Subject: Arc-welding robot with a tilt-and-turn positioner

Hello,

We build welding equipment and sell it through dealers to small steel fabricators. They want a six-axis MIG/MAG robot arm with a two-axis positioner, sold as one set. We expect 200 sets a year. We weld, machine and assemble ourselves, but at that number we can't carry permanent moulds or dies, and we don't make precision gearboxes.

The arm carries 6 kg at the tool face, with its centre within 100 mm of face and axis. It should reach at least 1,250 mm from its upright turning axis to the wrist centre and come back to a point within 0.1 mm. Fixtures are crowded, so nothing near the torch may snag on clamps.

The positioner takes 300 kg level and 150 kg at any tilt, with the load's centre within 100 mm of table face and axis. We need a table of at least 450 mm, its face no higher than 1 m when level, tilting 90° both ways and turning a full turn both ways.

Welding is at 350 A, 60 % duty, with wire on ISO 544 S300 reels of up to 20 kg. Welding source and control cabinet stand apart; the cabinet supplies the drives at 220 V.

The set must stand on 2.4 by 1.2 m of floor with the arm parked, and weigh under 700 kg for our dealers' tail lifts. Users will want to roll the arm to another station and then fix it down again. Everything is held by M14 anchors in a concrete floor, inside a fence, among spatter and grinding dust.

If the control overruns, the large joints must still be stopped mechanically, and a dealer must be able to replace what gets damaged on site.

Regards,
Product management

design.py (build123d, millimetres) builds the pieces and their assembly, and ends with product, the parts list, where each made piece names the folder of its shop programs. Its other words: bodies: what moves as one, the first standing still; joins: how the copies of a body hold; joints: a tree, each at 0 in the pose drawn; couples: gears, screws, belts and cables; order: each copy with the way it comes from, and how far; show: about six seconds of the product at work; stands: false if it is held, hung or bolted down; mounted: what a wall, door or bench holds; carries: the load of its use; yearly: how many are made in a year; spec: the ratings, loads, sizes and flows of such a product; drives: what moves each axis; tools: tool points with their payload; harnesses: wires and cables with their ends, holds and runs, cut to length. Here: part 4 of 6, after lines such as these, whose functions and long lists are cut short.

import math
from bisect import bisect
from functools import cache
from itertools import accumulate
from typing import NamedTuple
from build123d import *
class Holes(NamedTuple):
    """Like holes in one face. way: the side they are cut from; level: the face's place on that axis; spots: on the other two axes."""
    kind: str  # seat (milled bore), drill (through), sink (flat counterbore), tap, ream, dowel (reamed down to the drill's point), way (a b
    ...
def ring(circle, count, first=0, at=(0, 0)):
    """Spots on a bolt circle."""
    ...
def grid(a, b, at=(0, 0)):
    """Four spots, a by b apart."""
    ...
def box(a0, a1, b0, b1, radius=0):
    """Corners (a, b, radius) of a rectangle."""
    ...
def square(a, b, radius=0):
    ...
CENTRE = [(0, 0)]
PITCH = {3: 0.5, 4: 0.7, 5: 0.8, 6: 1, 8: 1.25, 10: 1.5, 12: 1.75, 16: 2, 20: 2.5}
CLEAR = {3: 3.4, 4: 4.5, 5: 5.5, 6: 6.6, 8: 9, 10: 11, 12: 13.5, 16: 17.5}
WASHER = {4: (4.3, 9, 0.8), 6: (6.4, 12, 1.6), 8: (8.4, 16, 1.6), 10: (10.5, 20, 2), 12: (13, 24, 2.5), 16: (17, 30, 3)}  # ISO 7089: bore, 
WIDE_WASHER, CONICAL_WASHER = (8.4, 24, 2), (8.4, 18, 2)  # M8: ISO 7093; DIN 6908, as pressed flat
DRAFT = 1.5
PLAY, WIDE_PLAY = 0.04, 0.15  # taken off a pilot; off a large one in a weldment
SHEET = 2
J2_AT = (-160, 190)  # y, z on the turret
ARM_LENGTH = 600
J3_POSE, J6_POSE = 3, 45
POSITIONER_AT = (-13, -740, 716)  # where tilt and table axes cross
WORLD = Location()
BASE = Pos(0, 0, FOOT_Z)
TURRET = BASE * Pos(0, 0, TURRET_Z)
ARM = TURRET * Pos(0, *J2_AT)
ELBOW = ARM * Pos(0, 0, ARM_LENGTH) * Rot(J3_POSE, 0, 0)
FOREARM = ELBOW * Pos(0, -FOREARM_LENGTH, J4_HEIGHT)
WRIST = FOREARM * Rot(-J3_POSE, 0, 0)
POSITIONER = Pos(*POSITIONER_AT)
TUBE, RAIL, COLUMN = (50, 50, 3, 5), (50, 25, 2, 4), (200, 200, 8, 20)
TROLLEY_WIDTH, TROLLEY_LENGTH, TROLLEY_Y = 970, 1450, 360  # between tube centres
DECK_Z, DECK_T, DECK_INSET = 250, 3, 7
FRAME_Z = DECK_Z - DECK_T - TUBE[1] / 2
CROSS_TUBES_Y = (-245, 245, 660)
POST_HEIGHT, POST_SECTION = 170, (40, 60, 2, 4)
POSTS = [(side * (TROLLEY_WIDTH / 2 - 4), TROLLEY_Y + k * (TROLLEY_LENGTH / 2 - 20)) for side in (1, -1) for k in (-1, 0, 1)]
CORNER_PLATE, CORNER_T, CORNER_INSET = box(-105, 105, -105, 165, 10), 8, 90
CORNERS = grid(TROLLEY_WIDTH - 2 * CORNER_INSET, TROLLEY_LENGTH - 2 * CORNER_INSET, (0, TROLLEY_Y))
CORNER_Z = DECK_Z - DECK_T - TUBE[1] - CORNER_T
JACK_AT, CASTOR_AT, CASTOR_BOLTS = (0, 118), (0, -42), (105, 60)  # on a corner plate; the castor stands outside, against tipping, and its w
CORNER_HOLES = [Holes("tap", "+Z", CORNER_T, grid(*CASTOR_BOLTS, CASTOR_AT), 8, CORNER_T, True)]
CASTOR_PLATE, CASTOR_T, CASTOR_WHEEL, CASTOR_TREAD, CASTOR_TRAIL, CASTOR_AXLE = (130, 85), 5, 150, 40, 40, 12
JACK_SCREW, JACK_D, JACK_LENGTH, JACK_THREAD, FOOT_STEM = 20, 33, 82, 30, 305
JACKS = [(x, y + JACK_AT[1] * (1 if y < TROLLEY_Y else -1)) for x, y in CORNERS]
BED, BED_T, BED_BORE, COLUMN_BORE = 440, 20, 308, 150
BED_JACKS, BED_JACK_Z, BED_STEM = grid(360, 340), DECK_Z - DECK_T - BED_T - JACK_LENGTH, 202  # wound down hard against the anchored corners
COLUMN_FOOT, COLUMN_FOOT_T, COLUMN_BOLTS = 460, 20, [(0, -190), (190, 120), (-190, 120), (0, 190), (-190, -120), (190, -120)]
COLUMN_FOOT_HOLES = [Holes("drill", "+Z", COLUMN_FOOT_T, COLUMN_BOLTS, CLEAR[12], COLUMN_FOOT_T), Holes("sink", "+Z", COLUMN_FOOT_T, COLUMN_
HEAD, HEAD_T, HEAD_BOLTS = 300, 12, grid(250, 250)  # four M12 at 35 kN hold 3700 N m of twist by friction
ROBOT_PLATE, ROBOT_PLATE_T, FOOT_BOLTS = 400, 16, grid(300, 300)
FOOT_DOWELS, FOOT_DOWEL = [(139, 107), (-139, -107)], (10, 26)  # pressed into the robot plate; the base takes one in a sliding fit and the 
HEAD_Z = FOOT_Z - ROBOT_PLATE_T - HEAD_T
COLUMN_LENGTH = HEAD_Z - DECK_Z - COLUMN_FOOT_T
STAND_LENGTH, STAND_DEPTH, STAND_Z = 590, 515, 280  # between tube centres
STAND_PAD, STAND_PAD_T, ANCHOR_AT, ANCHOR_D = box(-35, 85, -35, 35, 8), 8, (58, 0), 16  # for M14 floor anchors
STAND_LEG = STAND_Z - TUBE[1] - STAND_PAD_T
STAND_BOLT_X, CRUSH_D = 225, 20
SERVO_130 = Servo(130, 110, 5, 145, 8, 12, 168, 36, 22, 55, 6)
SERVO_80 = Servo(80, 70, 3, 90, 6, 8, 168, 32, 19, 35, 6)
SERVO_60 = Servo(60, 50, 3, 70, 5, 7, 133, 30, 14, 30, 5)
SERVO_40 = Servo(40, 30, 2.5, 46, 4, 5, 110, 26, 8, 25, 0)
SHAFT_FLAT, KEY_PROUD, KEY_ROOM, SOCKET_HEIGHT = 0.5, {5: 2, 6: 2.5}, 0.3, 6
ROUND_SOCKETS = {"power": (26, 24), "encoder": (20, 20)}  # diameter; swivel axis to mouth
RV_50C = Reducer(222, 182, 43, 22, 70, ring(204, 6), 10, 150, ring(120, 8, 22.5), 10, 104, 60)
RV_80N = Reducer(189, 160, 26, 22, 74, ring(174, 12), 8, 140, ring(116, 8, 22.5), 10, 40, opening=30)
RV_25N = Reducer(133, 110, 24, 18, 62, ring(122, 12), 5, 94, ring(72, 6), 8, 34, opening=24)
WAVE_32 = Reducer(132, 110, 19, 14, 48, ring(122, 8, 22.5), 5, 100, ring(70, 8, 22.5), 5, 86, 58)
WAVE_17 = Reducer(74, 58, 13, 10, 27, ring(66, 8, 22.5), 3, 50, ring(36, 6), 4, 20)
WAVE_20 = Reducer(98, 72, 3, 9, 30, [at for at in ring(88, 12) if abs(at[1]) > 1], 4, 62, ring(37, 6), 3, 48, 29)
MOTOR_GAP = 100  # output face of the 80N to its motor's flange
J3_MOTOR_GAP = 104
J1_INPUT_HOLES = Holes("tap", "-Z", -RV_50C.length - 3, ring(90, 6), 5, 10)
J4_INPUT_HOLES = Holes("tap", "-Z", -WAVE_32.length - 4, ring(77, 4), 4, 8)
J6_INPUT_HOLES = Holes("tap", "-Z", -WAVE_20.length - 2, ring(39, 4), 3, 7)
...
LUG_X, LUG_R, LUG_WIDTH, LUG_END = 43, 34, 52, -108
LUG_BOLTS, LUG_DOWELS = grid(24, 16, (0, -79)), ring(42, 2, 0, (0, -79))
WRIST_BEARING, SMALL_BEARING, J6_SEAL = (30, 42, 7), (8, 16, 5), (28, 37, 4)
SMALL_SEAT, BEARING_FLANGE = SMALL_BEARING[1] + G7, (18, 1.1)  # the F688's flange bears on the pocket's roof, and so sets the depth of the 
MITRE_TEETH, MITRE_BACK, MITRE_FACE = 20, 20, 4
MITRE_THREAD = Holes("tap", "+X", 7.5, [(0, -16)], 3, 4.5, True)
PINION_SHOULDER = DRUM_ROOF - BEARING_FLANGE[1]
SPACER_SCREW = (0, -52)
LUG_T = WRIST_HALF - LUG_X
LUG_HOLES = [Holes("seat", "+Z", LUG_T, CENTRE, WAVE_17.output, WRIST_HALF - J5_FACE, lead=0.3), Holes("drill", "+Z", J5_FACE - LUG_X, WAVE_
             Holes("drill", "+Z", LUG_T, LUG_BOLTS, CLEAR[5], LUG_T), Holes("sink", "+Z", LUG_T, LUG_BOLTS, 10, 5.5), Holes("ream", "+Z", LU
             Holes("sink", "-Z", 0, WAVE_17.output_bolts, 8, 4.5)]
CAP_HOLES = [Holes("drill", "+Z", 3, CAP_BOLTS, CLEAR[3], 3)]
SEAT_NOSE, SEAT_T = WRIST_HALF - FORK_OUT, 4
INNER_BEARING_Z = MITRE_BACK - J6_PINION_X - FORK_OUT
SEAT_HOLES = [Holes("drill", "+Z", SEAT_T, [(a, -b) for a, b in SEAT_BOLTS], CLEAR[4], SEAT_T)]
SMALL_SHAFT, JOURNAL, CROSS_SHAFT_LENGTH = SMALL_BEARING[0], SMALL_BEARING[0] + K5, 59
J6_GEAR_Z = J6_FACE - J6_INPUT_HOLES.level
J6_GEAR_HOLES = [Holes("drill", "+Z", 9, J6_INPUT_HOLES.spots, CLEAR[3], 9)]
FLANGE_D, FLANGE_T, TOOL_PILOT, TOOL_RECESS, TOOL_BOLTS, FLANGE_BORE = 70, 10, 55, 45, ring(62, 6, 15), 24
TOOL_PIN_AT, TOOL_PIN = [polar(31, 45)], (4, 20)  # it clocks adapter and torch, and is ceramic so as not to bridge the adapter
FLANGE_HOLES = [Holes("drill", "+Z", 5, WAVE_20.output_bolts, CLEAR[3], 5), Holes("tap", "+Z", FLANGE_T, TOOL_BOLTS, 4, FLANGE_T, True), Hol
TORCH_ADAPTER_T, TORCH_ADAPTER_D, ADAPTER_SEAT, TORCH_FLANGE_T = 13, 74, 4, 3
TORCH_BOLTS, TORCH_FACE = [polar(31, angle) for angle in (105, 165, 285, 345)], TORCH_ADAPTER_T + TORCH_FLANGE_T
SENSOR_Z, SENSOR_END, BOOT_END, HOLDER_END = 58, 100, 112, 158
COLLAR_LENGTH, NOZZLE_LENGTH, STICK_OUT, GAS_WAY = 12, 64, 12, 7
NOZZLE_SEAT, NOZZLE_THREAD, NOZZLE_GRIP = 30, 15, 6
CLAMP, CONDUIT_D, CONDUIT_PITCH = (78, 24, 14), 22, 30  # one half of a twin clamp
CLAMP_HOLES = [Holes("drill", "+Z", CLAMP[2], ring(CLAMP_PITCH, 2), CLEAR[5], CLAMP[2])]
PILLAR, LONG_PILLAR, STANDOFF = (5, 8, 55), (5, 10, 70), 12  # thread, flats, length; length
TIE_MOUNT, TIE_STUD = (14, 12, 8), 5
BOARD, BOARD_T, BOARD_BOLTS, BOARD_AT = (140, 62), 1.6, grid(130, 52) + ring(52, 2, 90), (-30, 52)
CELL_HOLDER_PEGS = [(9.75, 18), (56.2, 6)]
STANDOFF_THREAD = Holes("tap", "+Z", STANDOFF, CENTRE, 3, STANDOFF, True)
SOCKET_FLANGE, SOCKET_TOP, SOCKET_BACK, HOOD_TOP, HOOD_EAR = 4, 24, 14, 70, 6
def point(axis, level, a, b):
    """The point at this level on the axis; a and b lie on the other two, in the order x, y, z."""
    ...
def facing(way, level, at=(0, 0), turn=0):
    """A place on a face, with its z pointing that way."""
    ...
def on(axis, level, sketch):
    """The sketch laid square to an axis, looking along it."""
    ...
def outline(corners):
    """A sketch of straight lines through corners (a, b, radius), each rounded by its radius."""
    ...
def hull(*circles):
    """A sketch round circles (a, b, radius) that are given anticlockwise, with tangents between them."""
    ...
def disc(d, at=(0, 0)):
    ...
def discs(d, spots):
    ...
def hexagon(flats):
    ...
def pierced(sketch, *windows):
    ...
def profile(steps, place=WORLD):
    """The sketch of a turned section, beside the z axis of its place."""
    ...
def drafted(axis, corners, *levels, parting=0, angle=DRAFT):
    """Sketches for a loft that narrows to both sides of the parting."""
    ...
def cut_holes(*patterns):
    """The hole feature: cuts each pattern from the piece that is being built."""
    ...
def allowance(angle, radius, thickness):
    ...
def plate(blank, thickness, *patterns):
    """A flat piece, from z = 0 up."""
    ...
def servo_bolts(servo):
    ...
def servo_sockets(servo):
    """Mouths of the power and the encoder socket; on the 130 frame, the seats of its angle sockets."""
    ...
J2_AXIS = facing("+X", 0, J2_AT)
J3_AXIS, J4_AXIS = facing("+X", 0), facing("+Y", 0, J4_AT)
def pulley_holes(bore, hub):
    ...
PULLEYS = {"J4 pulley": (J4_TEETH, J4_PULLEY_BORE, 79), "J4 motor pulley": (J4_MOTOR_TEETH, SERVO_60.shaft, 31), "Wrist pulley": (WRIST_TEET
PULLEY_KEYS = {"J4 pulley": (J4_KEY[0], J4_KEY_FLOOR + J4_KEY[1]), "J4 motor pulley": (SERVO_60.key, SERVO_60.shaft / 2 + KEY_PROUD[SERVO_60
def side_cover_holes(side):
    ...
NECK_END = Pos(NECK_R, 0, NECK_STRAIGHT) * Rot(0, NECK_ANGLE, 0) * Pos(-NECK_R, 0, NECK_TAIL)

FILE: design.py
# ---------------------------------------------------------------- cable hardware

def make_clamp_half():
    with BuildPart() as half:
        extrude(outline(square(*CLAMP[:2])), CLAMP[2])
        extrude([on("Y", 0, disc(CONDUIT_D, at)) for at in ring(CONDUIT_PITCH, 2, 0, (0, CLAMP[2]))], CLAMP[1], both=True, mode=Mode.SUBTRACT)
        cut_holes(*CLAMP_HOLES)
    return half.part


@cache
def make_pillar(d, flats, length):
    with BuildPart() as pillar:
        extrude(hexagon(flats), length)
        extrude(disc(d), -1.6 * d)
        cut_holes(Holes("tap", "+Z", length, CENTRE, d, 2 * d))
    return pillar.part


def make_tie_mount():
    """The bundle lies along x on its saddle, and the tie passes under it."""
    with BuildPart() as mount:
        extrude(outline(square(*TIE_MOUNT[:2], 2)), TIE_MOUNT[2])
        extrude(on("Y", 0, outline(box(-3, 3, 3, 5.5))), TIE_MOUNT[1], both=True, mode=Mode.SUBTRACT)
        extrude(disc(5), -TIE_STUD)
    return mount.part


def make_bulkhead_socket(socket):
    with BuildPart() as housing:
        extrude(pierced(outline(square(45, socket.pitch + 12, 4)), *discs(CLEAR[4], grid(*socket.bolts))), SOCKET_FLANGE)
        extrude(outline(square(43, socket.pitch - 10, 4)), SOCKET_TOP)
        extrude(outline(square(34, socket.pitch - 19, 3)), -SOCKET_BACK)
        extrude(hull(*[(*at, 5.5) for at in socket.lock_holes.spots]), SOCKET_TOP, dir=(0, 0, 1))
        extrude(on("Z", SOCKET_TOP, outline(square(34, socket.pitch - 19, 3))), -12, mode=Mode.SUBTRACT)
        cut_holes(socket.lock_holes)
    return housing.part


def make_cable_hood(socket):
    ears = socket.lock_holes.spots
    with BuildPart() as hood:
        loft(drafted("Z", square(43, socket.pitch - 10, 5), SOCKET_TOP, HOOD_TOP - 10, parting=SOCKET_TOP, angle=3))
        extrude(on("Z", SOCKET_TOP, outline(square(34, socket.pitch - 19, 3))), -12)
        extrude(on("Z", SOCKET_TOP, pierced(hull(*[(*at, 5.5) for at in ears]), *discs(CLEAR[5], ears))), HOOD_EAR, dir=(0, 0, 1))
        extrude(on("Z", HOOD_TOP, hexagon(30)), -10)
    return hood.part


@cache
def make_feed_through(d, bore, head, length, floor=0):
    """A bulkhead fitting: its head stands on the wall, and its thread runs through it."""
    with BuildPart() as fitting:
        extrude(hexagon(d + 8), 6)
        revolve(profile([(0, -length), (d, -length, 0.5), (d, 0), (d + 4, 0), (d + 4, head, 1), (0, head)]), Axis.Z)
        extrude(on("Z", head, disc(bore)), floor - head - length, mode=Mode.SUBTRACT)
    return fitting.part


@cache
def make_lock_nut(d):
    return plate(pierced(hexagon(d + 6), disc(d)), 5)


def make_board_pillar():
    return plate(hexagon(5.5), STANDOFF, STANDOFF_THREAD)


def make_encoder_board():
    return plate(pierced(outline(square(*BOARD)), *discs(3.2, BOARD_BOLTS), *discs(2.6, CELL_HOLDER_PEGS)), BOARD_T)


# ---------------------------------------------------------------- parts list

BLUE, SKY, NAVY, ORANGE, WHITE, BLACK = "#0b6fd0 paint", "#05a2ec paint", "#0c4592 paint", "#fa6a08 paint", "#dfe3e6 paint", "#17191b paint"
S235, DC01, C45, GEAR_STEEL, IRON, A356, AL6061, ACETAL, LAMINATE = (
    "mild steel S235", "steel DC01", "steel C45", "case-hardening steel 16MnCr5", "ductile iron", "aluminium A356", "aluminium 6061-T6", "acetal (POM)", "phenolic laminate")
PIECES, PLACES, BODIES, JOINS = {}, {}, {"frame": []}, []


def copies(*names):
    """Every copy of these pieces; a name with its number stands for that copy alone."""
    return [copy for name in names for copy in ([f"{name}-{k + 1}" for k in range(len(PLACES[name]))] if name in PLACES else [name])]


def place(name, body, *places):
    for where in places:
        PLACES.setdefault(name, []).append(where)
        BODIES.setdefault(body, []).append(f"{name}-{len(PLACES[name])}")


def made(name, body, material, finish, *places):
    PIECES[name] = {"folder": name.lower().replace(" ", "_"), "material": material, "finish": finish}
    place(name, body, *places)


def bought(name, body, article, *places, **facts):
    PIECES[name] = {"bought": article, **facts}
    place(name, body, *places)


def spread(frame, way, level, spots):
    return [frame * facing(way, level, at) for at in spots]


def screws(name, body, d, length, places, standard="ISO4762", finish="blackened steel"):
    bought(name, body, f"{standard} M{d}x{length}", *places, finish=finish)


def current_joint(name, body, seat):
    """An M8 screw in the welding circuit. A conical washer keeps its force as the copper settles and warms."""
    d, length = CURRENT_SCREW
    bought(name, body, f"socket cap screw M{d} x {length} with captive conical and plain washers, DIN 6900", seat * Pos(0, 0, WASHER[d][2] + CONICAL_WASHER[2]),
           finish="zinc steel", material="steel", grams=19, threads=[thread(d, -WASHER[d][2] - CONICAL_WASHER[2], -length)])


def bearing(name, number, size, outer_body, inner_body, grams, *places):
    article = f"BEARING {number}" if number == 688 else "sealed ball bearing {} ({} x {} x {})".format(number, *size)
    bought(f"{name} outer ring", outer_body, article, *places, finish="steel", material="steel", grams=round(0.65 * grams, 1))
    bought(f"{name} inner ring", inner_body, article, *places, finish="steel", material="steel", grams=round(0.35 * grams, 1))


def thread(d, z0, z1, male=True, pitch=None):
    return {"male": male, "d": d, "pitch": pitch or PITCH[d], "from": [0, 0, z0], "to": [0, 0, z1]}


def pillar_threads(d, flats, length):
    return [thread(d, 0, -1.6 * d), thread(d, length, length - 2 * d, False)]


def threads(holes):
    """The tapped holes of a bought unit."""
    sink = -holes.depth if holes.way[0] == "+" else holes.depth
    return [{"male": False, "d": holes.d, "pitch": PITCH[holes.d], "from": point(holes.way, holes.level, *at), "to": point(holes.way, holes.level + sink, *at)} for at in holes.spots]


def join(how, first, *others):
    JOINS.extend([a, b, how] for a in copies(first) for b in copies(*others))


def join_pairs(how, first, second):
    JOINS.extend([a, b, how] for a, b in zip(copies(first), copies(second)))


# Trolley and column
UPRIGHT = Rot(0, -90, 0) * Rot(90, 0, 0)
RAIL_Z = DECK_Z + POST_HEIGHT + RAIL[1] / 2
CORNER_PLACES = [Pos(x, y, CORNER_Z) * Rot(0, 0, 0 if y < TROLLEY_Y else 180) for x, y in CORNERS]
made("Trolley side", "frame", S235, WHITE, *[Pos(side * TROLLEY_WIDTH / 2, TROLLEY_Y, FRAME_Z) * Rot(0, 0, -90 * side) for side in (1, -1)])
made("Trolley end", "frame", S235, WHITE, *[Pos(0, TROLLEY_Y + side * TROLLEY_LENGTH / 2, FRAME_Z) * Rot(0, 0, 90 - 90 * side) for side in (-1, 1)])
made("Cross tube", "frame", S235, WHITE, *[Pos(0, y, FRAME_Z) for y in CROSS_TUBES_Y])
made("Bed plate", "frame", S235, WHITE, Pos(0, 0, DECK_Z - DECK_T - BED_T))
made("Corner plate", "frame", S235, WHITE, *CORNER_PLACES)
made("Jack sleeve", "frame", S235, WHITE, *spread(WORLD, "+Z", CORNER_Z + CORNER_T, JACKS), *spread(WORLD, "+Z", BED_JACK_Z, BED_JACKS))
made("Deck", "frame", S235, WHITE, Pos(0, 0, DECK_Z - DECK_T))
made("Rail post", "frame", S235, WHITE, *[Pos(x, y, DECK_Z + POST_HEIGHT / 2) * UPRIGHT for x, y in POSTS])
made("Side rail", "frame", S235, WHITE, *[Pos(side * TROLLEY_WIDTH / 2, TROLLEY_Y + RAIL[0] / 4, RAIL_Z) * Rot(0, 0, 90) * Rot(90 + 90 * side, 0, 0) for side in (1, -1)])
made("Front rail", "frame", S235, WHITE, Pos(0, TROLLEY_Y - TROLLEY_LENGTH / 2, RAIL_Z) * Rot(0, 0, 180))
CASTOR = "swivel castor 150 mm, 300 kg"
bought("Castor fork", "frame", CASTOR, *[at * Pos(*CASTOR_AT) for at in CORNER_PLACES], finish="zinc steel", material="steel", grams=1300)
bought("Castor wheel", "frame", CASTOR, *[at * Pos(*CASTOR_AT) * facing("+X", 0, (CASTOR_TRAIL, CASTOR_WHEEL / 2 - CORNER_Z)) for at in CORNER_PLACES], finish="black plastic", material="PA6", grams=750)
screws("Castor screw", "frame", 8, 12, [screw for at in CORNER_PLACES for screw in spread(at, "-Z", -CASTOR_T, CORNER_HOLES[0].spots)], finish="zinc steel")
bought("Levelling foot", "frame", "bolt-down levelling foot M20 x 280, class 8.8, pad 120", *spread(WORLD, "+Z", 0, JACKS), finish="zinc steel", material="steel", grams=1550, threads=[thread(JACK_SCREW, FOOT_STEM - 14, 25)])
bought("Bed foot", "frame", "levelling foot M20 x 180, class 8.8, pad 80", *spread(WORLD, "+Z", 0, BED_JACKS), finish="zinc steel", material="steel", grams=950, threads=[thread(JACK_SCREW, BED_STEM, 40)])
bought("Jack nut", "frame", "ISO4032 M20", *spread(WORLD, "-Z", CORNER_Z, JACKS), *spread(WORLD, "-Z", BED_JACK_Z, BED_JACKS), finish="zinc steel")
made("Column foot", "frame", S235, WHITE, Pos(0, 0, DECK_Z))
made("Column tube", "frame", S235, WHITE, Pos(0, 0, HEAD_Z - COLUMN_LENGTH / 2) * UPRIGHT)
made("Column head", "frame", S235, WHITE, Pos(0, 0, HEAD_Z))
made("Robot plate", "frame", S235, WHITE, Pos(0, 0, HEAD_Z + HEAD_T))
screws("Column screw", "frame", 12, 30, spread(WORLD, "+Z", DECK_Z + COLUMN_FOOT_T - COLUMN_FOOT_HOLES[1].depth, COLUMN_BOLTS), finish="zinc steel")
screws("Head screw", "frame", 12, 25, spread(WORLD, "-Z", HEAD_Z, HEAD_BOLTS))
bought("Foot dowel", "frame", "ISO2338 {}x{}".format(*FOOT_DOWEL), *spread(WORLD, "+Z", HEAD_Z + HEAD_T, FOOT_DOWELS), finish="steel")
join("press", "Robot plate", "Foot dowel")
# MAG fillet welds
join("weld", "Trolley side", "Trolley end", "Cross tube", "Deck")
join("weld", "Bed plate", "Cross tube-1", "Cross tube-2", *copies("Jack sleeve")[4:])
join("weld", "Trolley end-1", "Corner plate-1", "Corner plate-2", "Deck")
join("weld", "Trolley end-2", "Corner plate-3", "Corner plate-4", "Deck")
join_pairs("weld", "Corner plate", "Jack sleeve")
join("weld", "Deck", "Rail post", *copies("Jack sleeve")[:4])
join("weld", "Side rail-1", "Front rail", *copies("Rail post")[:3])
join("weld", "Side rail-2", "Front rail", *copies("Rail post")[3:])
join("weld", "Column tube", "Column foot", "Column head")

# Stand
STAND, SHOE_SCREWS = Pos(*POSITIONER_AT[:2]), grid(2 * STAND_BOLT_X, STAND_DEPTH)
made("Stand pad", "frame", S235, NAVY, *[STAND * Pos(x, y) * Rot(0, 0, 180 * (x > 0)) for x, y in grid(STAND_LENGTH, STAND_DEPTH)])
made("Stand leg", "frame", S235, NAVY, *[STAND * Pos(x, y, STAND_PAD_T + STAND_LEG / 2) * UPRIGHT for x, y in grid(STAND_LENGTH, STAND_DEPTH)])
made("Stand beam", "frame", S235, NAVY, *[STAND * Rot(0, 0, turn) * Pos(0, STAND_DEPTH / 2, STAND_Z - TUBE[1] / 2) for turn in (180, 0)])
made("Stand end", "frame", S235, NAVY, *[STAND * Rot(0, 0, turn) * Pos(0, STAND_LENGTH / 2, STAND_Z - TUBE[1] / 2) for turn in (90, -90)])
made("Crush sleeve", "frame", S235, NAVY, *spread(STAND, "+Z", STAND_Z - TUBE[1], SHOE_SCREWS))
join_pairs("weld", "Stand pad", "Stand leg")
join("weld", "Stand beam-1", "Stand leg-1", "Stand leg-2", "Stand end", "Crush sleeve-1", "Crush sleeve-2")
join("weld", "Stand beam-2", "Stand leg-3", "Stand leg-4", "Stand end", "Crush sleeve-3", "Crush sleeve-4")


def servo(name, article, sizes, grams, *uses):
    """The article gives rated torque and top speed. uses: the body of the case, the body of the rotor and the place, for each copy."""
    for case, rotor, where in uses:
        bought(f"{name} case", case, article, where, finish=BLACK, material="aluminium", grams=round(0.52 * grams))
        bought(f"{name} brake", case, article, where, finish=BLACK, material="steel", grams=round(0.19 * grams))
        bought(f"{name} encoder", case, article, where, finish="black plastic", material="PA6", grams=round(0.04 * grams))
        bought(f"{name} rotor", rotor, article, where, finish="steel", material="steel", grams=round(0.25 * grams), threads=[t for holes in sizes.end_holes for t in threads(holes)])


def reducer(name, article, unit, grams, input_holes, *uses, finish="steel"):
    """uses: the bodies of case, output and input, and the place, for each copy."""
    for case, output, driver, where in uses:
        bought(f"{name} case", case, article, where, finish=finish, material="steel", grams=round(0.4 * grams))
        bought(f"{name} bearing", case, article, where, finish="steel", material="steel", grams=round(0.018 * grams))
        bought(f"{name} seal", case, article, where, finish="black rubber", material="rubber NBR", grams=round(unit.output / 60, 1))
        bought(f"{name} output", output, article, where, finish="steel", material="steel", grams=round(0.532 * grams), threads=threads(unit.output_holes))
        bought(f"{name} input", driver, article, where, finish="steel", material="steel", grams=round(0.05 * grams), threads=threads(input_holes) if input_holes else [])


# Positioner frame and cradle
DRIVE_SIDE, IDLE_SIDE = (POSITIONER * Plane((0, 0, 0), x_dir=(0, side, 0), z_dir=(side, 0, 0)).location for side in (-1, 1))
FRONT_SIDE, REAR_SIDE = (POSITIONER * Plane((0, 0, 0), x_dir=(-side, 0, 0), z_dir=(0, side, 0)).location for side in (-1, 1))
CHEEK_OUT = CHEEK_X + CHEEK_T
RIB_Y = CRADLE_WIDTH / 2 - SHEET
made("Frame shoe", "frame", S235, SKY, *[STAND * Pos(x, y, STAND_Z) * Rot(0, 0, 180 * (y < 0)) for x, y in grid(2 * SHOE_AT[0], 2 * SHOE_AT[1])])
made("Drive cheek", "frame", S235, SKY, DRIVE_SIDE * Pos(0, 0, CHEEK_X))
made("Idle cheek", "frame", S235, SKY, IDLE_SIDE * Pos(0, 0, CHEEK_X))
made("Front wall", "frame", S235, SKY, FRONT_SIDE * Pos(0, 0, FRAME_HALF - WALL_T))
made("Rear wall", "frame", S235, SKY, REAR_SIDE * Pos(0, 0, FRAME_HALF - WALL_T))
made("Floor pan", "frame", S235, SKY, POSITIONER * Pos(0, 0, PAN_Z - PAN_T))
bought("Shoe washer", "frame", "ISO7089 M12", *spread(STAND, "+Z", STAND_Z + SHOE_T, SHOE_SCREWS), finish="blackened steel")

screws("Shoe screw", "frame", 12, 80, spread(STAND, "+Z", STAND_Z + SHOE_T + WASHER[12][2], SHOE_SCREWS))
bought("Shoe nut", "frame", "ISO4032 M12", *spread(STAND, "-Z", STAND_Z - TUBE[1], SHOE_SCREWS), finish="blackened steel")
made("Cradle plate", "cradle", S235, SKY, POSITIONER * Pos(0, 0, CRADLE_Z))
made("End disc", "cradle", S235, SKY, DRIVE_SIDE * Pos(0, 0, CRADLE_HALF))
made("Stop disc", "cradle", S235, SKY, IDLE_SIDE * Pos(0, 0, CRADLE_HALF))
made("Cradle rib", "cradle", S235, SKY, *[side * Pos(0, 0, z) for side in (FRONT_SIDE, REAR_SIDE) for z in (RIB_Y - RIB_T, -RIB_Y)])
join("weld", "Drive cheek", "Frame shoe-1", "Frame shoe-4", "Front wall", "Rear wall", "Floor pan")
join("weld", "Idle cheek", "Frame shoe-2", "Frame shoe-3", "Front wall", "Rear wall", "Floor pan")
join("weld", "Cradle plate", "End disc", "Stop disc", "Cradle rib")
join("weld", "Stop disc", "Cradle rib-1", "Cradle rib-2")
join("weld", "End disc", "Cradle rib-3", "Cradle rib-4")

# Tilt and table drives; reducers and servos are listed with the shoulder's
P1_UNIT, P2_UNIT = POSITIONER * facing("+X", -TILT_FACE, turn=-90), POSITIONER * Pos(0, 0, TABLE_FACE) * Rot(0, 0, 90)
for unit, holder in ((P1_UNIT, "frame"), (P2_UNIT, "cradle")):
    made("Motor adapter", holder, AL6061, "aluminium", unit * facing("-Z", -RV_80N.back))
for axis_name, unit, holder in (("P1", P1_UNIT, "frame"), ("P2", P2_UNIT, "cradle")):
    screws(f"{axis_name} case screw", holder, 8, 80, spread(unit, "-Z", ADAPTER_HOLES[1].depth - MOTOR_GAP, RV_80N.case_bolts))
    screws(f"{axis_name} motor screw", holder, 8, 25, spread(unit, "-Z", -MOTOR_GAP - SERVO_130.flange, servo_bolts(SERVO_130)))
screws("P1 output screw", "cradle", 10, 30, spread(DRIVE_SIDE, "-Z", CRADLE_HALF, RV_80N.output_bolts))
made("Trunnion", "cradle", C45, "blackened steel", IDLE_SIDE * Pos(0, 0, TILT_FACE))
screws("Trunnion screw", "cradle", 10, 30, spread(IDLE_SIDE, "-Z", CRADLE_HALF, RV_80N.output_bolts))
bearing("Tilt bearing", 6012, TILT_BEARING, "frame", "cradle", 410, IDLE_SIDE * Pos(0, 0, TILT_FACE + TRUNNION_SHOULDER))
made("Bearing housing", "frame", C45, "blackened steel", IDLE_SIDE * Pos(0, 0, CHEEK_OUT - FACING))
HOUSING_FACE = CHEEK_OUT - FACING + HOUSING_T
bought("Housing washer", "frame", "ISO7089 M8", *spread(IDLE_SIDE, "+Z", HOUSING_FACE, HOUSING_HOLES[0].spots), finish="blackened steel")
screws("Housing screw", "frame", 8, 40, spread(IDLE_SIDE, "+Z", HOUSING_FACE + WASHER[8][2], HOUSING_HOLES[0].spots))
bought("Housing dowel", "frame", "ISO2338 {}x{}".format(*HOUSING_DOWEL), *spread(IDLE_SIDE, "+Z", HOUSING_FACE - HOUSING_DOWEL[1], HOUSING_DOWELS), finish="steel")
join("press", "Idle cheek", "Housing dowel")
join("press", "Tilt bearing inner ring", "Trunnion")
made("Table hub", "table", C45, SKY, POSITIONER * Pos(0, 0, TABLE_FACE))
screws("P2 output screw", "table", 10, 40, spread(POSITIONER, "+Z", TABLE_FACE + HUB_T - TABLE_HUB_HOLES[1].depth, RV_80N.output_bolts))
made("Table insulator", "table", LAMINATE, "#5a3a1e plastic", POSITIONER * Pos(0, 0, TABLE_Z - INSULATOR_T))
made("Table", "table", S235, SKY, POSITIONER * Pos(0, 0, TABLE_Z))
SLEEVE_SEATS = spread(POSITIONER, "+Z", TABLE_Z + TABLE_T - TABLE_SINK, TABLE_BOLTS)
made("Bolt sleeve", "table", LAMINATE, "#5a3a1e plastic", *SLEEVE_SEATS)
bought("Table washer", "table", "large washer ISO 7093 M8", *[at * Pos(0, 0, COLLAR_T) for at in SLEEVE_SEATS], finish="blackened steel", material="steel", grams=6)
TABLE_SCREWS = [at * Pos(0, 0, COLLAR_T + WIDE_WASHER[2]) for at in SLEEVE_SEATS]
screws("Table screw", "table", 8, 30, TABLE_SCREWS)
bought("Table plug", "table", "silicone blanking plug for a 26 counterbore", *TABLE_SCREWS, finish="black rubber", material="silicone", grams=5)
bought("Table dowel", "table", "hardened dowel pin ISO 8734, 16 x 40", *spread(POSITIONER, "+Z", TABLE_FACE + HUB_T - DOWEL_DEPTH, TABLE_DOWELS), finish="steel", material="steel", grams=62)
made("Dowel cup", "table", LAMINATE, "#5a3a1e plastic", *spread(POSITIONER, "+Z", TABLE_Z, TABLE_DOWELS))
join("press", "Table hub", "Table dowel")
join("press", "Table", "Table plug")
join("glue", "Table", "Dowel cup")
BRUSH_PLACES = spread(POSITIONER, "+Z", CRADLE_Z + CRADLE_T, BRUSHES)
made("Brush holder", "cradle", LAMINATE, "#5a3a1e plastic", *BRUSH_PLACES)
screws("Holder screw", "cradle", 5, 16, [screw for at in BRUSH_PLACES for screw in spread(at, "+Z", HOLDER_HOLES[0].level, BRUSH_BOLTS)])
made("Brush terminal", "cradle", "brass C360", "brass", *BRUSH_PLACES)
made("Brush spring", "cradle", "stainless steel 304", "stainless steel", *[at * Pos(0, 0, HOLDER_FLOOR) for at in BRUSH_PLACES])
bought("Return brush", "cradle", "copper-graphite earthing brush 32 x 22, 200 A, with 35 mm2 braid and M8 hexagon end", *BRUSH_PLACES, finish="copper", material="copper", grams=110,
       threads=[thread(8, HOLDER_FLOOR, BRUSH[0][1])])
made("Bus bar", "cradle", "copper", "tin", POSITIONER * Pos(0, 0, CRADLE_Z + CRADLE_T + TERMINAL_END - BUS_BAR[1]))
bought("Lug post", "cradle", "brass hexagon spacer M8 x 65, male and female", BRUSH_PLACES[0] * facing("-Z", TERMINAL_END - BUS_BAR[1]), finish="brass", material="brass", grams=135,
       threads=pillar_threads(*LUG_POST))
current_joint("Brush screw", "cradle", BRUSH_PLACES[0] * facing("-Z", RETURN_LUG_Z - WELD_LUG_T))
current_joint("Bus bar screw", "cradle", BRUSH_PLACES[1] * facing("-Z", TERMINAL_END - BUS_BAR[1]))

# Orange covers, TIG welded and dressed
made("Hood brim", "frame", DC01, ORANGE, IDLE_SIDE * Pos(0, 0, CHEEK_OUT))
made("Hood wrap", "frame", DC01, ORANGE, IDLE_SIDE * Pos(0, 0, CHEEK_OUT + BRIM_T))
made("Hood face", "frame", DC01, ORANGE, IDLE_SIDE * Pos(0, 0, CHEEK_OUT + HOOD_DEPTH - SHEET))
screws("Hood screw", "frame", 6, 12, spread(IDLE_SIDE, "+Z", CHEEK_OUT + BRIM_T, HOOD_SCREWS))
made("Motor hood brim", "frame", DC01, ORANGE, DRIVE_SIDE * Pos(0, 0, CHEEK_OUT))
made("Motor hood wrap", "frame", DC01, ORANGE, *[DRIVE_SIDE * Pos(0, 0, CHEEK_OUT + (MOTOR_HOOD_DEPTH + BRIM_T - SHEET) / 2) * Rot(0, turn, 0) for turn in (0, 180)])
made("Motor hood face", "frame", DC01, ORANGE, DRIVE_SIDE * Pos(0, 0, CHEEK_OUT + MOTOR_HOOD_DEPTH - SHEET))
screws("Motor hood screw", "frame", 6, 12, spread(DRIVE_SIDE, "+Z", CHEEK_OUT + BRIM_T, MOTOR_HOOD_SCREWS))
SKIRT_HALVES = [POSITIONER * Rot(0, 0, turn) for turn in (0, 180)]
made("Skirt trough", "cradle", DC01, ORANGE, *SKIRT_HALVES)
made("Skirt side", "cradle", DC01, ORANGE, *[half * facing("+X", x) for half in SKIRT_HALVES for x in (SKIRT_HALF - SHEET, -SKIRT_HALF)])
made("Skirt face", "cradle", DC01, ORANGE, *[side * Pos(0, 0, SKIRT_DEPTH - SHEET) for side in (FRONT_SIDE, REAR_SIDE)])
made("Skirt wing", "cradle", DC01, ORANGE, *[half * Pos(x, 0, 0) for half in SKIRT_HALVES for x in (SKIRT_HALF, -SKIRT_HALF - WING_LENGTH)])
screws("Skirt screw", "cradle", 5, 10, [side * Pos(hand * x, z, CRADLE_WIDTH / 2) for side in (FRONT_SIDE, REAR_SIDE) for hand in (-1, 1) for x, z in WING_SCREWS])
join("weld", "Hood wrap", "Hood brim", "Hood face")
join("weld", "Motor hood wrap", "Motor hood brim", "Motor hood face")
join("weld", "Motor hood wrap-1", "Motor hood wrap-2")
join("weld", "Skirt face-1", "Skirt trough-1", "Skirt side-1", "Skirt side-2")
join("weld", "Skirt face-2", "Skirt trough-2", "Skirt side-3", "Skirt side-4")
join_pairs("weld", "Skirt side", "Skirt wing")


# Base and J1
J1_UNIT, J1_MOTOR = BASE * facing("-Z", J1_FACE), TURRET * facing("-Z", J1_MOTOR_Z, J1_MOTOR_AT, 180)
J2_UNIT = TURRET * facing("-X", J2_FACE, J2_AT)
behind = lambda unit, gap=MOTOR_GAP, turn=0: unit * Pos(0, 0, -gap) * Rot(0, 0, turn)
J2_MOTOR, P1_MOTOR, P2_MOTOR = behind(J2_UNIT, turn=-LOBE_ANGLE), behind(P1_UNIT), behind(P2_UNIT)
made("Base", "frame", IRON, BLUE, BASE)
bought("Foot washer", "frame", "ISO7089 M16", *spread(BASE, "+Z", FOOT_T - BASE_HOLES[1].depth, FOOT_BOLTS), finish="blackened steel")
screws("Foot screw", "frame", 16, 45, [at * Pos(0, 0, WASHER[16][2]) for at in PLACES["Foot washer"]])
screws("Bonding screw", "frame", 5, 8, spread(BASE, *BONDING_HOLES[1:4]), "ISO7380")
made("Turret", "turret", IRON, BLUE, TURRET)
URETHANE = {"finish": "black rubber", "material": "TPU"}
bought("Stop pad", "turret", "hard polyurethane buffer pad {} x {} x {}, 75 Shore D".format(*STOP_PAD), *[
    TURRET * J2_AXIS * Rot(0, 0, angle) * Pos(STOP_PAD_R, beside, STOP_PAD_X) * Rot(math.copysign(90 + DRAFT, beside), 0, 0) for angle, beside in J2_STOP_FACES], grams=7, **URETHANE)
join("glue", "Turret", "Stop pad")
for holder, (inlet,) in (("turret", spread(TURRET, "+Z", TURRET_SEAT_Z, J1_INLET)), ("turret", spread(TURRET, "+X", 0, J2_INLET)), ("elbow", spread(ELBOW, "+X", ELBOW_PARTING, J3_INLET)),
                         *zip(("frame", "cradle"), (spread(adapter, *ADAPTER_HOLES[-1][1:4]) for adapter in PLACES["Motor adapter"]))):
    name, form = ("Angled nipple", "B") if holder in ("frame", "cradle") else ("Grease nipple", "A")
    bought(name, holder, f"grease nipple DIN 71412 {form} M6", inlet, finish="zinc steel", material="steel", grams=5, threads=[thread(6, 0, -5.5)])
for holder, (drain,) in (("frame", spread(BASE, *BASE_DRAIN[1:4])), *[("lower arm", spread(ARM, *holes[1:4])) for holes in ARM_DRAINS],
                         ("cradle", spread(DRIVE_SIDE, "-Z", CRADLE_HALF, CENTRE)), ("table", spread(PLACES["Table hub"][0], *HUB_DRAIN[1:4]))):
    bought("Drain plug", holder, "hexagon socket sealing plug M{} x {}".format(*DRAIN_PLUG), drain, finish="zinc steel", material="steel", grams=5, threads=[thread(DRAIN_PLUG[0], 0, -DRAIN_PLUG[1])])
LARGE_SERVO = "AC servo motor 130 frame, 220 V 2 kW, 7.7 N m, 3500 rpm, 24 V brake, absolute encoder"
servo("Large servo", LARGE_SERVO, SERVO_130, 8200,
      ("turret", "J1 rotor", J1_MOTOR), ("turret", "J2 rotor", J2_MOTOR), ("frame", "P1 rotor", P1_MOTOR), ("cradle", "P2 rotor", P2_MOTOR))
for holder, motor, swivels in (("turret", J1_MOTOR, (90, 90)), ("turret", J2_MOTOR, (0, 0)), ("frame", P1_MOTOR, (0, 0)), ("cradle", P2_MOTOR, (40, 35))):  # at 0 a socket looks toward the flange
    for name, seat, swivel, grams in zip(ROUND_SOCKETS, servo_sockets(SERVO_130), swivels, (70, 40)):
        bought(f"Large servo {name} socket", holder, LARGE_SERVO, motor * Plane(seat, x_dir=(0, 0, 1), z_dir=(1, 0, 0)).location * Rot(0, 0, swivel), finish="zinc steel", material="zinc", grams=grams)
reducer("J1 reducer", "hollow cycloidal reducer 50C, 32.54:1, 490 N m", RV_50C, 14600, J1_INPUT_HOLES, ("turret", "frame", "J1 gear", J1_UNIT))
PIECES["J1 reducer output"]["threads"] += threads(SLEEVE_THREADS)
reducer("Large reducer", "cycloidal reducer 80N, 129:1, 784 N m", RV_80N, 9300, None,
        ("turret", "lower arm", "J2 rotor", J2_UNIT), ("frame", "cradle", "P1 rotor", P1_UNIT), ("cradle", "table", "P2 rotor", P2_UNIT))
PLACES["Large reducer input"][0] = J2_UNIT * Rot(0, 0, -LOBE_ANGLE)
screws("J1 case screw", "turret", 10, 40, spread(J1_UNIT, "+Z", -RV_50C.front, RV_50C.case_bolts))
screws("J1 output screw", "frame", 10, 35, spread(J1_UNIT, "+Z", BASE_BOSS_T - 2, RV_50C.output_bolts))
made("Centre gear", "J1 gear", GEAR_STEEL, "steel", TURRET * Pos(0, 0, GEAR_Z))
screws("Centre gear screw", "J1 gear", 5, 30, spread(TURRET, "+Z", GEAR_Z + CENTRE_GEAR_HOLES[1].level - CENTRE_GEAR_HOLES[1].depth, J1_INPUT_HOLES.spots))
bearing("Centre bearing", 6813, CENTRE_BEARING, "turret", "J1 gear", 130, TURRET * Pos(0, 0, CENTRE_BEARING_Z))
bought("J1 seal", "turret", "radial shaft seal 55 x 72 x 8 NBR", TURRET * Pos(0, 0, CENTRE_BEARING_Z + CENTRE_BEARING[2]), finish="black rubber", material="rubber NBR", grams=22)
made("Cable sleeve", "frame", C45, "blackened steel", BASE * Pos(0, 0, J1_FACE))
made("Sleeve liner", "frame", ACETAL, "white plastic", BASE * Pos(0, 0, J1_FACE))
join("press", "Cable sleeve", "Sleeve liner")
screws("Sleeve screw", "frame", 5, 12, spread(BASE, "-Z", J1_FACE + SLEEVE_HOLES[0].level, SLEEVE_HOLES[0].spots))
PINION_PLACE = TURRET * Pos(*J1_MOTOR_AT, PINION_Z) * Rot(0, 0, 180)
made("J1 pinion", "J1 rotor", GEAR_STEEL, "steel", PINION_PLACE)
screws("Pinion set screw", "J1 rotor", 6, 8, spread(PINION_PLACE, "+X", SERVO_130.shaft / 2 + KEY_PROUD[SERVO_130.key] + 8, PINION_HOLES[0].spots), "ISO4026")
for axis_name, motor in (("J1", J1_MOTOR), ("J2", J2_MOTOR)):
    screws(f"{axis_name} motor screw", "turret", 8, 25, spread(motor, "-Z", -SERVO_130.flange, servo_bolts(SERVO_130)))
join("press", "Centre bearing inner ring", "Centre gear")
join("press", "Turret", "J1 seal")
BOX, PANEL = (BASE * Plane((0, y, BOX_Z), x_dir=(-side, 0, 0), z_dir=(0, side, 0)).location for y, side in ((DUCT_END, 1), (DUCT_END + BOX_DEPTH + 2 * SHEET, -1)))
made("Connector box", "frame", DC01, BLUE, BOX)
bought("Box pillar", "frame", f"hexagon spacer M5 x {BOX_DEPTH}, male and female", *spread(BASE, "+Y", DUCT_END + SHEET, BOX_BOLTS), finish="zinc steel", material="steel", grams=49, threads=pillar_threads(*BOX_PILLAR))
made("Connector panel", "frame", DC01, BLUE, PANEL)
made("Panel gasket", "frame", "foam", "black rubber", PANEL * Pos(0, 0, SHEET))
join("glue", "Connector panel", "Panel gasket")
bought("Panel nut", "frame", "CLINCH M4", *spread(PANEL, "+Z", SHEET, PANEL_HOLES[0].spots), finish="zinc steel")
screws("Panel screw", "frame", 5, 10, spread(PANEL, "-Z", 0, PANEL_BOLTS), "ISO7380")
bought("Earth stud", "frame", "STUD M{}x{}".format(*EARTH_STUD), PANEL * Pos(*PANEL_EARTH), finish="zinc steel")
join("press", "Connector panel", "Panel nut", "Earth stud")

# J2 and lower arm
screws("J2 case screw", "turret", 8, 35, spread(J2_UNIT, "+Z", -RV_80N.front, RV_80N.case_bolts))
COVER_PLACE = TURRET * J2_AXIS * Pos(0, 0, BARREL_X[2])
made("Shoulder cover", "turret", A356, BLUE, COVER_PLACE)
screws("Shoulder cover screw", "turret", 5, 16, spread(COVER_PLACE, "+Z", COVER_SEAT, J2_COVER_BOLTS))
made("Lower arm", "lower arm", A356, BLUE, ARM)
J2_SEATS, J3_SEATS = (spread(ARM, "-X", sinks.level + sinks.depth, sinks.spots) for sinks in (ARM_HOLES[2], ARM_HOLES[5]))
bought("J2 output washer", "lower arm", "ISO7089 M10", *J2_SEATS, finish="blackened steel")
screws("J2 output screw", "lower arm", 10, 35, [at * Pos(0, 0, WASHER[10][2]) for at in J2_SEATS])
for holder, x in zip(("lower arm", "turret"), GAUGE_SCREWS_X):  # they take J2's mastering gauge
    screws("Dog screw", holder, 6, 10, [ARM * facing("-Y", -DOG_REACH, (x, 0))], "ISO7380", "zinc steel")

# Reel holder
REEL_SIDE = TURRET * facing("+X", REEL_X)
SPINDLE_PLACE = REEL_SIDE * Pos(*SPINDLE_AT, REEL_T + GUIDE_T)
GUIDE_ZONE = allowance(GUIDE_ANGLE, GUIDE_T, GUIDE_T) / 2
made("Reel post", "turret", S235, BLUE, *spread(TURRET, "+Z", TURRET_SEAT_Z, REEL_POSTS))
made("Reel arm", "turret", S235, BLACK, REEL_SIDE)
screws("Reel post screw", "turret", 10, 110, spread(TURRET, "+Z", TURRET_SEAT_Z + REEL_POST_H + REEL_T, REEL_POSTS))
made("Guide arm", "turret", S235, BLACK, REEL_SIDE * Pos(0, 0, REEL_T))
REEL_HOLDER = "wire reel hub for S300 reels to 20 kg, with friction brake and latch"
bought("Reel axle", "turret", REEL_HOLDER, SPINDLE_PLACE, finish="zinc steel", material="steel", grams=640, threads=threads(AXLE_THREADS))
bought("Reel hub", "reel", REEL_HOLDER, SPINDLE_PLACE, finish="black plastic", material="PA6-GF30", grams=260)
screws("Spindle screw", "turret", 8, 25, spread(SPINDLE_PLACE, "-Z", -REEL_T - GUIDE_T, AXLE_THREADS.spots))
EYELET = REEL_SIDE * Pos(GUIDE_BEND_Y - GUIDE_ZONE, EYELET_AT[1], REEL_T + 2 * GUIDE_T) * Rot(0, -GUIDE_ANGLE, 0) * Pos(EYELET_AT[0] - GUIDE_BEND_Y - GUIDE_ZONE, 0, -GUIDE_T)
bought("Wire eyelet", "turret", "insulating bulkhead bush M25 x 1.5 for wire conduit", EYELET, finish="white plastic", material="PA6", grams=14, threads=[thread(EYELET_D, 0, WIRE_EYELET[0][1], pitch=1.5)])
bought("Eyelet nut", "turret", "lock nut M25 x 1.5", EYELET * facing("-Z", -GUIDE_T), finish="grey plastic", material="PA6", grams=2, threads=[thread(EYELET_D, 0, 5, False, 1.5)])


# Elbow, J3 and J4
J3_UNIT, J4_UNIT = ELBOW * facing("-X", J3_FACE), ELBOW * facing("-Y", J4_FACE, J4_AT)
J3_MOTOR, ELBOW_REAR = behind(J3_UNIT, J3_MOTOR_GAP), ELBOW * J4_AXIS * Pos(0, 0, ELBOW_BACK)
J4_MOTOR = ELBOW_REAR * Pos(J4_MOTOR_X, 0) * Rot(0, 0, -90)
made("Elbow", "elbow", A356, BLUE, ELBOW)
reducer("J3 reducer", "cycloidal reducer 25N, 107.66:1, 245 N m", RV_25N, 3800, None, ("elbow", "lower arm", "J3 rotor", J3_UNIT))
screws("J3 case screw", "elbow", 5, 30, spread(J3_UNIT, "+Z", -RV_25N.front, RV_25N.case_bolts))
bought("J3 output washer", "lower arm", "ISO7089 M8", *J3_SEATS, finish="blackened steel")
screws("J3 output screw", "lower arm", 8, 30, [at * Pos(0, 0, WASHER[8][2]) for at in J3_SEATS])
PLACES["J3 reducer output"][0] = ARM * facing("-X", J3_FACE, (0, ARM_LENGTH))
servo("J3 servo", "AC servo motor 80 frame, 220 V 750 W, 2.4 N m, 6000 rpm, 24 V brake, absolute encoder", SERVO_80, 3400, ("elbow", "J3 rotor", J3_MOTOR))
screws("J3 motor screw", "elbow", 6, 18, spread(J3_MOTOR, "-Z", -SERVO_80.flange, servo_bolts(SERVO_80)), finish="zinc steel")
for rotor, motor, sizes in (("J2 rotor", J2_MOTOR, SERVO_130), ("J3 rotor", J3_MOTOR, SERVO_80), ("P1 rotor", P1_MOTOR, SERVO_130), ("P2 rotor", P2_MOTOR, SERVO_130)):
    screws("Draw bolt", rotor, *DRAW_BOLT, [motor * Pos(0, 0, sizes.shaft_length + DRAW_FLOOR)])
TEMPERED = "alloy steel 42CrMo4", "blackened steel"
made("J1 stop pin", "frame", *TEMPERED, BASE * Pos(*J1_STOP_AT, J1_STOP_Z))
made("J3 stop pin", "elbow", *TEMPERED, *[ELBOW * facing("-X", x, at) for x, at in zip(J3_STOP_X, J3_STOPS)])
made("Stop post", "frame", *TEMPERED, *spread(IDLE_SIDE, "-Z", CHEEK_X, P1_STOPS))

bought("Stop buffer", "frame", "polyurethane buffer sleeve 18 x 26 x 16, 95 Shore A", PLACES["J1 stop pin"][0] * Pos(0, 0, J1_PIN_LENGTH - STOP_LENGTH), *PLACES["Stop post"], grams=5, **URETHANE)
bought("J3 buffer", "elbow", "polyurethane buffer sleeve 16 x 26 x 16, 95 Shore A", *PLACES["J3 stop pin"], grams=6, **URETHANE)
join("press", "J1 stop pin", "Base", "Stop buffer-1")
join("press", "Elbow", "J3 stop pin")
join_pairs("press", "J3 buffer", "J3 stop pin")
for k in (1, 2):
    join("press", f"Stop post-{k}", "Idle cheek", f"Stop buffer-{k + 1}")
reducer("J4 reducer", "large-bore strain wave reducer, 132 outside, bore 58, 50:1, with crossed-roller bearing", WAVE_32, 2700, J4_INPUT_HOLES, ("elbow", "forearm", "J4 input", J4_UNIT))
screws("J4 case screw", "elbow", 5, 25, spread(J4_UNIT, "+Z", -WAVE_32.front, WAVE_32.case_bolts))
TUBE_PLACE = ELBOW * J4_AXIS * Pos(0, 0, J4_TUBE_Y)
made("J4 input tube", "J4 input", "aluminium 7075-T6", "aluminium", TUBE_PLACE)
screws("J4 tube screw", "J4 input", 4, 12, spread(TUBE_PLACE, "+Z", J4_TUBE_HOLES[0].depth, J4_INPUT_HOLES.spots))
bearing("J4 bearing", 6813, J4_BEARING, "elbow", "J4 input", 130, ELBOW_REAR * Pos(0, 0, -J4_BEARING[2]))
join("press", "J4 bearing inner ring", "J4 input tube")
servo("J4 servo", "AC servo motor 60 frame, 220 V 400 W, 1.27 N m, 5000 rpm, 24 V brake, absolute encoder", SERVO_60, 1600, ("elbow", "J4 rotor", J4_MOTOR))
made("J4 motor plate", "elbow", S235, "zinc steel", ELBOW_REAR * Pos(J4_MOTOR_X, 0))
screws("J4 motor screw", "elbow", 5, 12, spread(J4_MOTOR, "-Z", -SERVO_60.flange, servo_bolts(SERVO_60)), finish="zinc steel")
screws("J4 plate screw", "elbow", 5, 12, spread(ELBOW_REAR * Pos(J4_MOTOR_X, 0), "+Z", J4_PLATE_T, J4_PLATE_BOLTS))


def fit_pulley(name, body, where):
    """Its set screw bears on the key, or on the shaft's flat."""
    bore, hub = PULLEYS[name][1:3]
    tip = PULLEY_KEYS[name][1] if name in PULLEY_KEYS else bore / 2 - SHAFT_FLAT
    made(name, body, AL6061, "aluminium", where)
    screws(f"{name} set screw", body, 4, 6, spread(where, "+X", tip + 6, pulley_holes(bore, hub)[0].spots), "ISO4026")


fit_pulley("J4 pulley", "J4 input", ELBOW_REAR * facing("-Z", J4_BELT_Z + PULLEY_FACE, turn=90))
bought("J4 key", "J4 input", "parallel key DIN 6885-3 A {} x {} x {}".format(*J4_KEY), TUBE_PLACE * facing("-Y", -J4_KEY_FLOOR, (0, J4_KEY_Z)), finish="steel", material="steel", grams=1.7)
join("press", "J4 input tube", "J4 key")
fit_pulley("J4 motor pulley", "J4 rotor", J4_MOTOR * Pos(0, 0, J4_BELT_Z))
BELT = {"finish": "black rubber", "material": "rubber CR"}
bought("J4 belt", "elbow", "timing belt HTD 415-5M-9", ELBOW_REAR * Pos(0, 0, J4_BELT_Z + 0.5), grams=15, **BELT)
made("Belt cover", "elbow", A356, BLUE, ELBOW_REAR)
screws("Belt cover screw", "elbow", 4, 40, spread(ELBOW_REAR, "+Z", BELT_COVER_H - BELT_COVER_HOLES[1].depth, BELT_COVER_BOLTS))
made("Guide tube", "elbow", ACETAL, "white plastic", ELBOW_REAR * Pos(0, 0, GUIDE_SEAT))
screws("Guide screw", "elbow", 4, 12, spread(ELBOW_REAR, "+Z", GUIDE_SEAT + GUIDE_HOLES[0].depth, GUIDE_BOLTS))
made("Junction lid", "elbow", S235, BLUE, ELBOW * facing("+X", WING_X - LID_T))
screws("Lid screw", "elbow", 4, 12, spread(ELBOW, "-X", WING_X - LID_T, WING_BOLTS), "ISO7380")
made("Feeder bracket", "elbow", S235, BLACK, ELBOW * facing("-X", BRACKET_X, turn=180))
screws("Bracket screw", "elbow", 8, 16, spread(ELBOW, "+Z", FEEDER_PAD_Z + BRACKET_T, FEEDER_BOLTS))
bought("Wire feeder", "elbow", "robot wire feeder 24 V 60 W, 1 to 18 m/min, with gas valve and conduit socket", ELBOW, finish="#4b5052 paint", material="aluminium", grams=2900, threads=threads(FEEDER_THREADS) + threads(FEEDER_STUD))
made("Feeder insulator", "elbow", LAMINATE, "#5a3a1e plastic", ELBOW * facing("+X", BRACKET_X))
FEEDER_SEATS = spread(ELBOW, "-X", BRACKET_X - BRACKET_T, FEEDER_THREADS.spots)
bought("Feeder bush", "elbow", "insulating shoulder bush M6, glass epoxy", *FEEDER_SEATS, finish="#c2a068 plastic", material="FR4", grams=1)
bought("Feeder washer", "elbow", "ISO7089 M6", *[at * Pos(0, 0, FEEDER_BUSH_T) for at in FEEDER_SEATS], finish="blackened steel")
screws("Feeder screw", "elbow", 6, 20, [at * Pos(0, 0, FEEDER_BUSH_T + WASHER[6][2]) for at in FEEDER_SEATS])


# Forearm and J5
LEFT, RIGHT = FOREARM * facing("+X", FORK_OUT), FOREARM * facing("-X", -FORK_OUT)
J5_UNIT = FOREARM * facing("-X", J5_FACE)
J5_MOTOR, J6_MOTOR = FOREARM * facing("+X", FORK_OUT, WRIST_MOTORS[0]), FOREARM * facing("-X", -FORK_OUT, WRIST_MOTORS[1], 180)
PULLEY_Z = WRIST_PLATE_T + 2
made("Forearm", "forearm", A356, BLUE, FOREARM)
screws("J4 output screw", "forearm", 5, 20, spread(FOREARM, "-Y", ROOT_FACE - ROOT_WEB, WAVE_32.output_bolts))
reducer("J5 reducer", "strain wave reducer size 17, 100:1, with crossed-roller bearing", WAVE_17, 560, None, ("forearm", "wrist", "J5 input", J5_UNIT))
PLACES["J5 reducer output"][0] = WRIST * facing("-X", J5_FACE)
screws("J5 case screw", "forearm", 3, 16, spread(J5_UNIT, "-Z", -WAVE_17.back, WAVE_17.case_bolts))
servo("Wrist servo", "AC servo motor 40 frame, 220 V 100 W, 0.32 N m, 6000 rpm, 24 V brake, absolute encoder", SERVO_40, 680, ("forearm", "J5 rotor", J5_MOTOR), ("forearm", "J6 rotor", J6_MOTOR))
made("Wrist motor plate", "forearm", S235, "zinc steel", J5_MOTOR, J6_MOTOR)
for axis_name, motor in (("J5", J5_MOTOR), ("J6", J6_MOTOR)):
    screws(f"{axis_name} motor screw", "forearm", 4, 10, spread(motor, "-Z", -SERVO_40.flange, servo_bolts(SERVO_40)))
    screws(f"{axis_name} plate screw", "forearm", 4, 12, spread(motor, "+Z", WRIST_PLATE_T, WRIST_PLATE_BOLTS))
for driver, shaft in (("J5 rotor", J5_MOTOR), ("J6 rotor", J6_MOTOR), ("J5 input", LEFT), ("J6 cross shaft", RIGHT)):
    fit_pulley("Wrist pulley", driver, shaft * Pos(0, 0, PULLEY_Z))
    made("Pulley ring", driver, AL6061, "aluminium", shaft * Pos(0, 0, PULLEY_Z))
join_pairs("press", "Pulley ring", "Wrist pulley")
BELT_SLOPES = [math.degrees(math.asin(WRIST_MOTOR_Z / span)) for span in BELT_SPANS]
bought("J5 belt", "forearm", f"timing belt HTD {WRIST_BELTS[0]}-5M-9", LEFT * Pos(0, 0, PULLEY_Z + 0.5) * Rot(0, 0, BELT_SLOPES[0]), grams=17, **BELT)
bought("J6 belt", "forearm", f"timing belt HTD {WRIST_BELTS[1]}-5M-9", RIGHT * Pos(0, 0, PULLEY_Z + 0.5) * Rot(0, 0, -BELT_SLOPES[1]), grams=23, **BELT)
made("Left cover", "forearm", A356, BLUE, LEFT)
made("Right cover", "forearm", A356, BLUE, RIGHT)
screws("Left cover screw", "forearm", 4, 16, spread(LEFT, *side_cover_holes(1)[0][1:4]))
screws("Right cover screw", "forearm", 4, 16, spread(RIGHT, *side_cover_holes(-1)[0][1:4]))

# Wrist and J6
LUG, J6_UNIT, CAP = WRIST * facing("+X", LUG_X), WRIST * facing("-Z", J6_FACE), WRIST * facing("+X", TOWER_FACE)
PINION_AXIS, CROSS_AXIS = WRIST * Pos(J6_PINION_X, 0), FOREARM * facing("+X", J6_PINION_X)
MITRE_TURN = 180 / MITRE_TEETH - J3_POSE  # brings a tooth into the cross gear's gap
made("Wrist body", "wrist", A356, BLUE, WRIST)
made("Wrist lug", "wrist", AL6061, BLUE, LUG)
screws("J5 output screw", "wrist", 4, 12, spread(LUG, "-Z", LUG_HOLES[5].depth, WAVE_17.output_bolts))
screws("Lug screw", "wrist", 5, 16, spread(LUG, "+Z", LUG_T - LUG_HOLES[3].depth, LUG_BOLTS))
bought("Lug dowel", "wrist", "ISO2338 5x16", *spread(LUG, "+Z", -7, LUG_DOWELS), finish="steel")
made("Gear cap", "wrist", AL6061, BLUE, CAP)
screws("Cap screw", "wrist", 3, 8, spread(CAP, *CAP_HOLES[0][1:4]))
made("Bearing seat", "forearm", "aluminium 7075-T6", "aluminium", RIGHT)
made("Seat shim", "forearm", "stainless steel 304", "stainless steel", RIGHT)
screws("Seat screw", "forearm", 4, 12, spread(RIGHT, *SEAT_HOLES[0][1:4]))
bearing("Wrist bearing", 6806, WRIST_BEARING, "wrist", "forearm", 25, WRIST * facing("+X", -WRIST_HALF))
bearing("Cross bearing", 688, SMALL_BEARING, "forearm", "J6 cross shaft", 4, RIGHT * Pos(0, 0, INNER_BEARING_Z), RIGHT * Pos(0, 0, SEAT_T - SMALL_BEARING[2]))
made("Cross shaft", "J6 cross shaft", C45, "steel", RIGHT * Pos(0, 0, INNER_BEARING_Z - 11))
PINION_SHAFT = PINION_AXIS * Rot(0, 0, MITRE_TURN)
for driver, shaft in (("J6 cross shaft", CROSS_AXIS), ("J6 pinion", PINION_SHAFT)):
    bought("Mitre gear", driver, "hardened steel mitre gear, module 1, 20 teeth, bore 8", shaft, finish="steel", material="steel", grams=14, threads=threads(MITRE_THREAD))
    screws("Mitre set screw", driver, 3, 3, spread(shaft, "+X", SMALL_SHAFT / 2 - SHAFT_FLAT + 3, MITRE_THREAD.spots), "ISO4026")
made("J6 pinion", "J6 pinion", GEAR_STEEL, "steel", PINION_SHAFT)
bearing("Pinion bearing", 688, SMALL_BEARING, "wrist", "J6 pinion", 4, PINION_AXIS * Pos(0, 0, -MITRE_BACK - SMALL_BEARING[2]))
bearing("Flanged bearing", "F688", SMALL_BEARING, "wrist", "J6 pinion", 4.5, PINION_AXIS * Pos(0, 0, PINION_SHOULDER))
made("Bearing spacer", "wrist", C45, "steel", PINION_AXIS * Pos(0, 0, PINION_SHOULDER + SMALL_BEARING[2]))
screws("Spacer set screw", "wrist", 4, 10, [WRIST * facing("-X", J6_PINION_X - (SMALL_SEAT - PLAY) / 2 - 10, SPACER_SCREW)], "ISO4026")
reducer("J6 reducer", "large-bore strain wave reducer, 98 outside, bore 29, 30:1, with crossed-roller bearing", WAVE_20, 850, J6_INPUT_HOLES, ("wrist", "flange", "J6 input", J6_UNIT), finish=BLUE)

GEAR_TURN = 180 / J6_GEAR_TEETH - MITRE_TURN * J6_PINION_TEETH / J6_GEAR_TEETH
GEAR_PLACE = WRIST * Pos(0, 0, J6_GEAR_Z) * Rot(0, 0, GEAR_TURN)
PLACES["J6 reducer input"][0] = J6_UNIT * Rot(0, 0, -GEAR_TURN)
made("J6 gear", "J6 input", GEAR_STEEL, "steel", GEAR_PLACE)
screws("J6 case screw", "wrist", 4, 16, spread(J6_UNIT, "+Z", -WAVE_20.front, WAVE_20.case_bolts))
screws("J6 gear screw", "J6 input", 3, 14, spread(GEAR_PLACE, *J6_GEAR_HOLES[0][1:4]))
bought("J6 seal", "wrist", "radial shaft seal 28 x 37 x 4 NBR", WRIST * Pos(0, 0, DRUM_ROOF), finish="black rubber", material="rubber NBR", grams=4)
made("Tool flange", "flange", C45, "brass", J6_UNIT)
screws("J6 output screw", "flange", 3, 10, spread(J6_UNIT, *FLANGE_HOLES[0][1:4]))
join("press", "Wrist body", "Lug dowel", "J6 seal", "Wrist bearing outer ring")
join("glue", "Wrist body", "Pinion bearing outer ring", "Flanged bearing outer ring")  # retaining compound
join("glue", "Bearing seat", "Cross bearing outer ring")
join("press", "Cross shaft", "Cross bearing inner ring")
join("press", "J6 pinion", "Pinion bearing inner ring", "Flanged bearing inner ring")

# Torch
TOOL = J6_UNIT * Pos(0, 0, FLANGE_T)
TORCH = TOOL * Rot(0, 0, -J6_POSE)
TIP = TORCH * NECK_END
bought("Tool pin", "flange", "zirconia dowel pin {} x {}".format(*TOOL_PIN), *spread(TOOL, "+Z", -5, TOOL_PIN_AT), finish="white plastic", material="ceramic", grams=1)
join("press", "Tool flange", "Tool pin")
made("Torch adapter", "flange", LAMINATE, "#c2a068 plastic", TOOL)
bought("Torch body", "flange", "robot MIG torch body 350 A, through-arm", TOOL, finish="brass", material="brass", grams=330, threads=[thread(16, SENSOR_Z, SENSOR_Z + 14, pitch=1)])
screws("Adapter screw", "flange", 4, 12, spread(TOOL, "+Z", ADAPTER_SEAT, TOOL_BOLTS))
bought("Torch washer", "flange", "ISO7089 M4", *spread(TOOL, "+Z", TORCH_FACE, TORCH_BOLTS), finish="blackened steel")
screws("Torch screw", "flange", 4, 12, spread(TOOL, "+Z", TORCH_FACE + WASHER[4][2], TORCH_BOLTS))
bought("Shock mount", "flange", "sprung torch shock mount", TORCH, finish="aluminium", material="aluminium", grams=160,
       threads=[thread(16, SENSOR_Z, SENSOR_Z + 16, False, 1), thread(16, SENSOR_END, SENSOR_END - 16, False, 1)])
bought("Torch boot", "flange", "torch boot 32 x 13.5", TORCH, finish="black rubber", material="rubber CR", grams=7)
bought("Neck holder", "flange", "torch neck holder with clamp", TORCH, finish="brass", material="brass", grams=190, threads=[thread(16, SENSOR_END, SENSOR_END - 14, pitch=1)])
bought("Torch neck", "flange", "torch swan neck 350 A with liner", TORCH, finish="black plastic", material="copper", grams=120, threads=[
    {"male": True, "d": 12, "pitch": 1, "from": NECK_END.position, "to": (NECK_END * Pos(0, 0, 8)).position}])
bought("Gas diffuser", "flange", "tip holder and gas diffuser M6", TIP, finish="brass", material="brass", grams=28,
       threads=[thread(12, 0, 8.5, False, 1), thread(12, COLLAR_LENGTH, COLLAR_LENGTH + 10, pitch=1), thread(6, 48, 39.5, False)])
bought("Contact tip", "flange", "contact tip M6 x 28 for 1.2 wire", TIP, finish="copper", material="copper", grams=12, threads=[thread(6, 48, 41)])
bought("Nozzle insulator", "flange", "nozzle insulator 350 A, glass-filled phenolic", TIP, finish="grey plastic", material="bakelite", grams=5,
       threads=[thread(12, COLLAR_LENGTH, COLLAR_LENGTH + 12, False, 1), thread(NOZZLE_THREAD, NOZZLE_SEAT, NOZZLE_SEAT + NOZZLE_GRIP, pitch=1)])
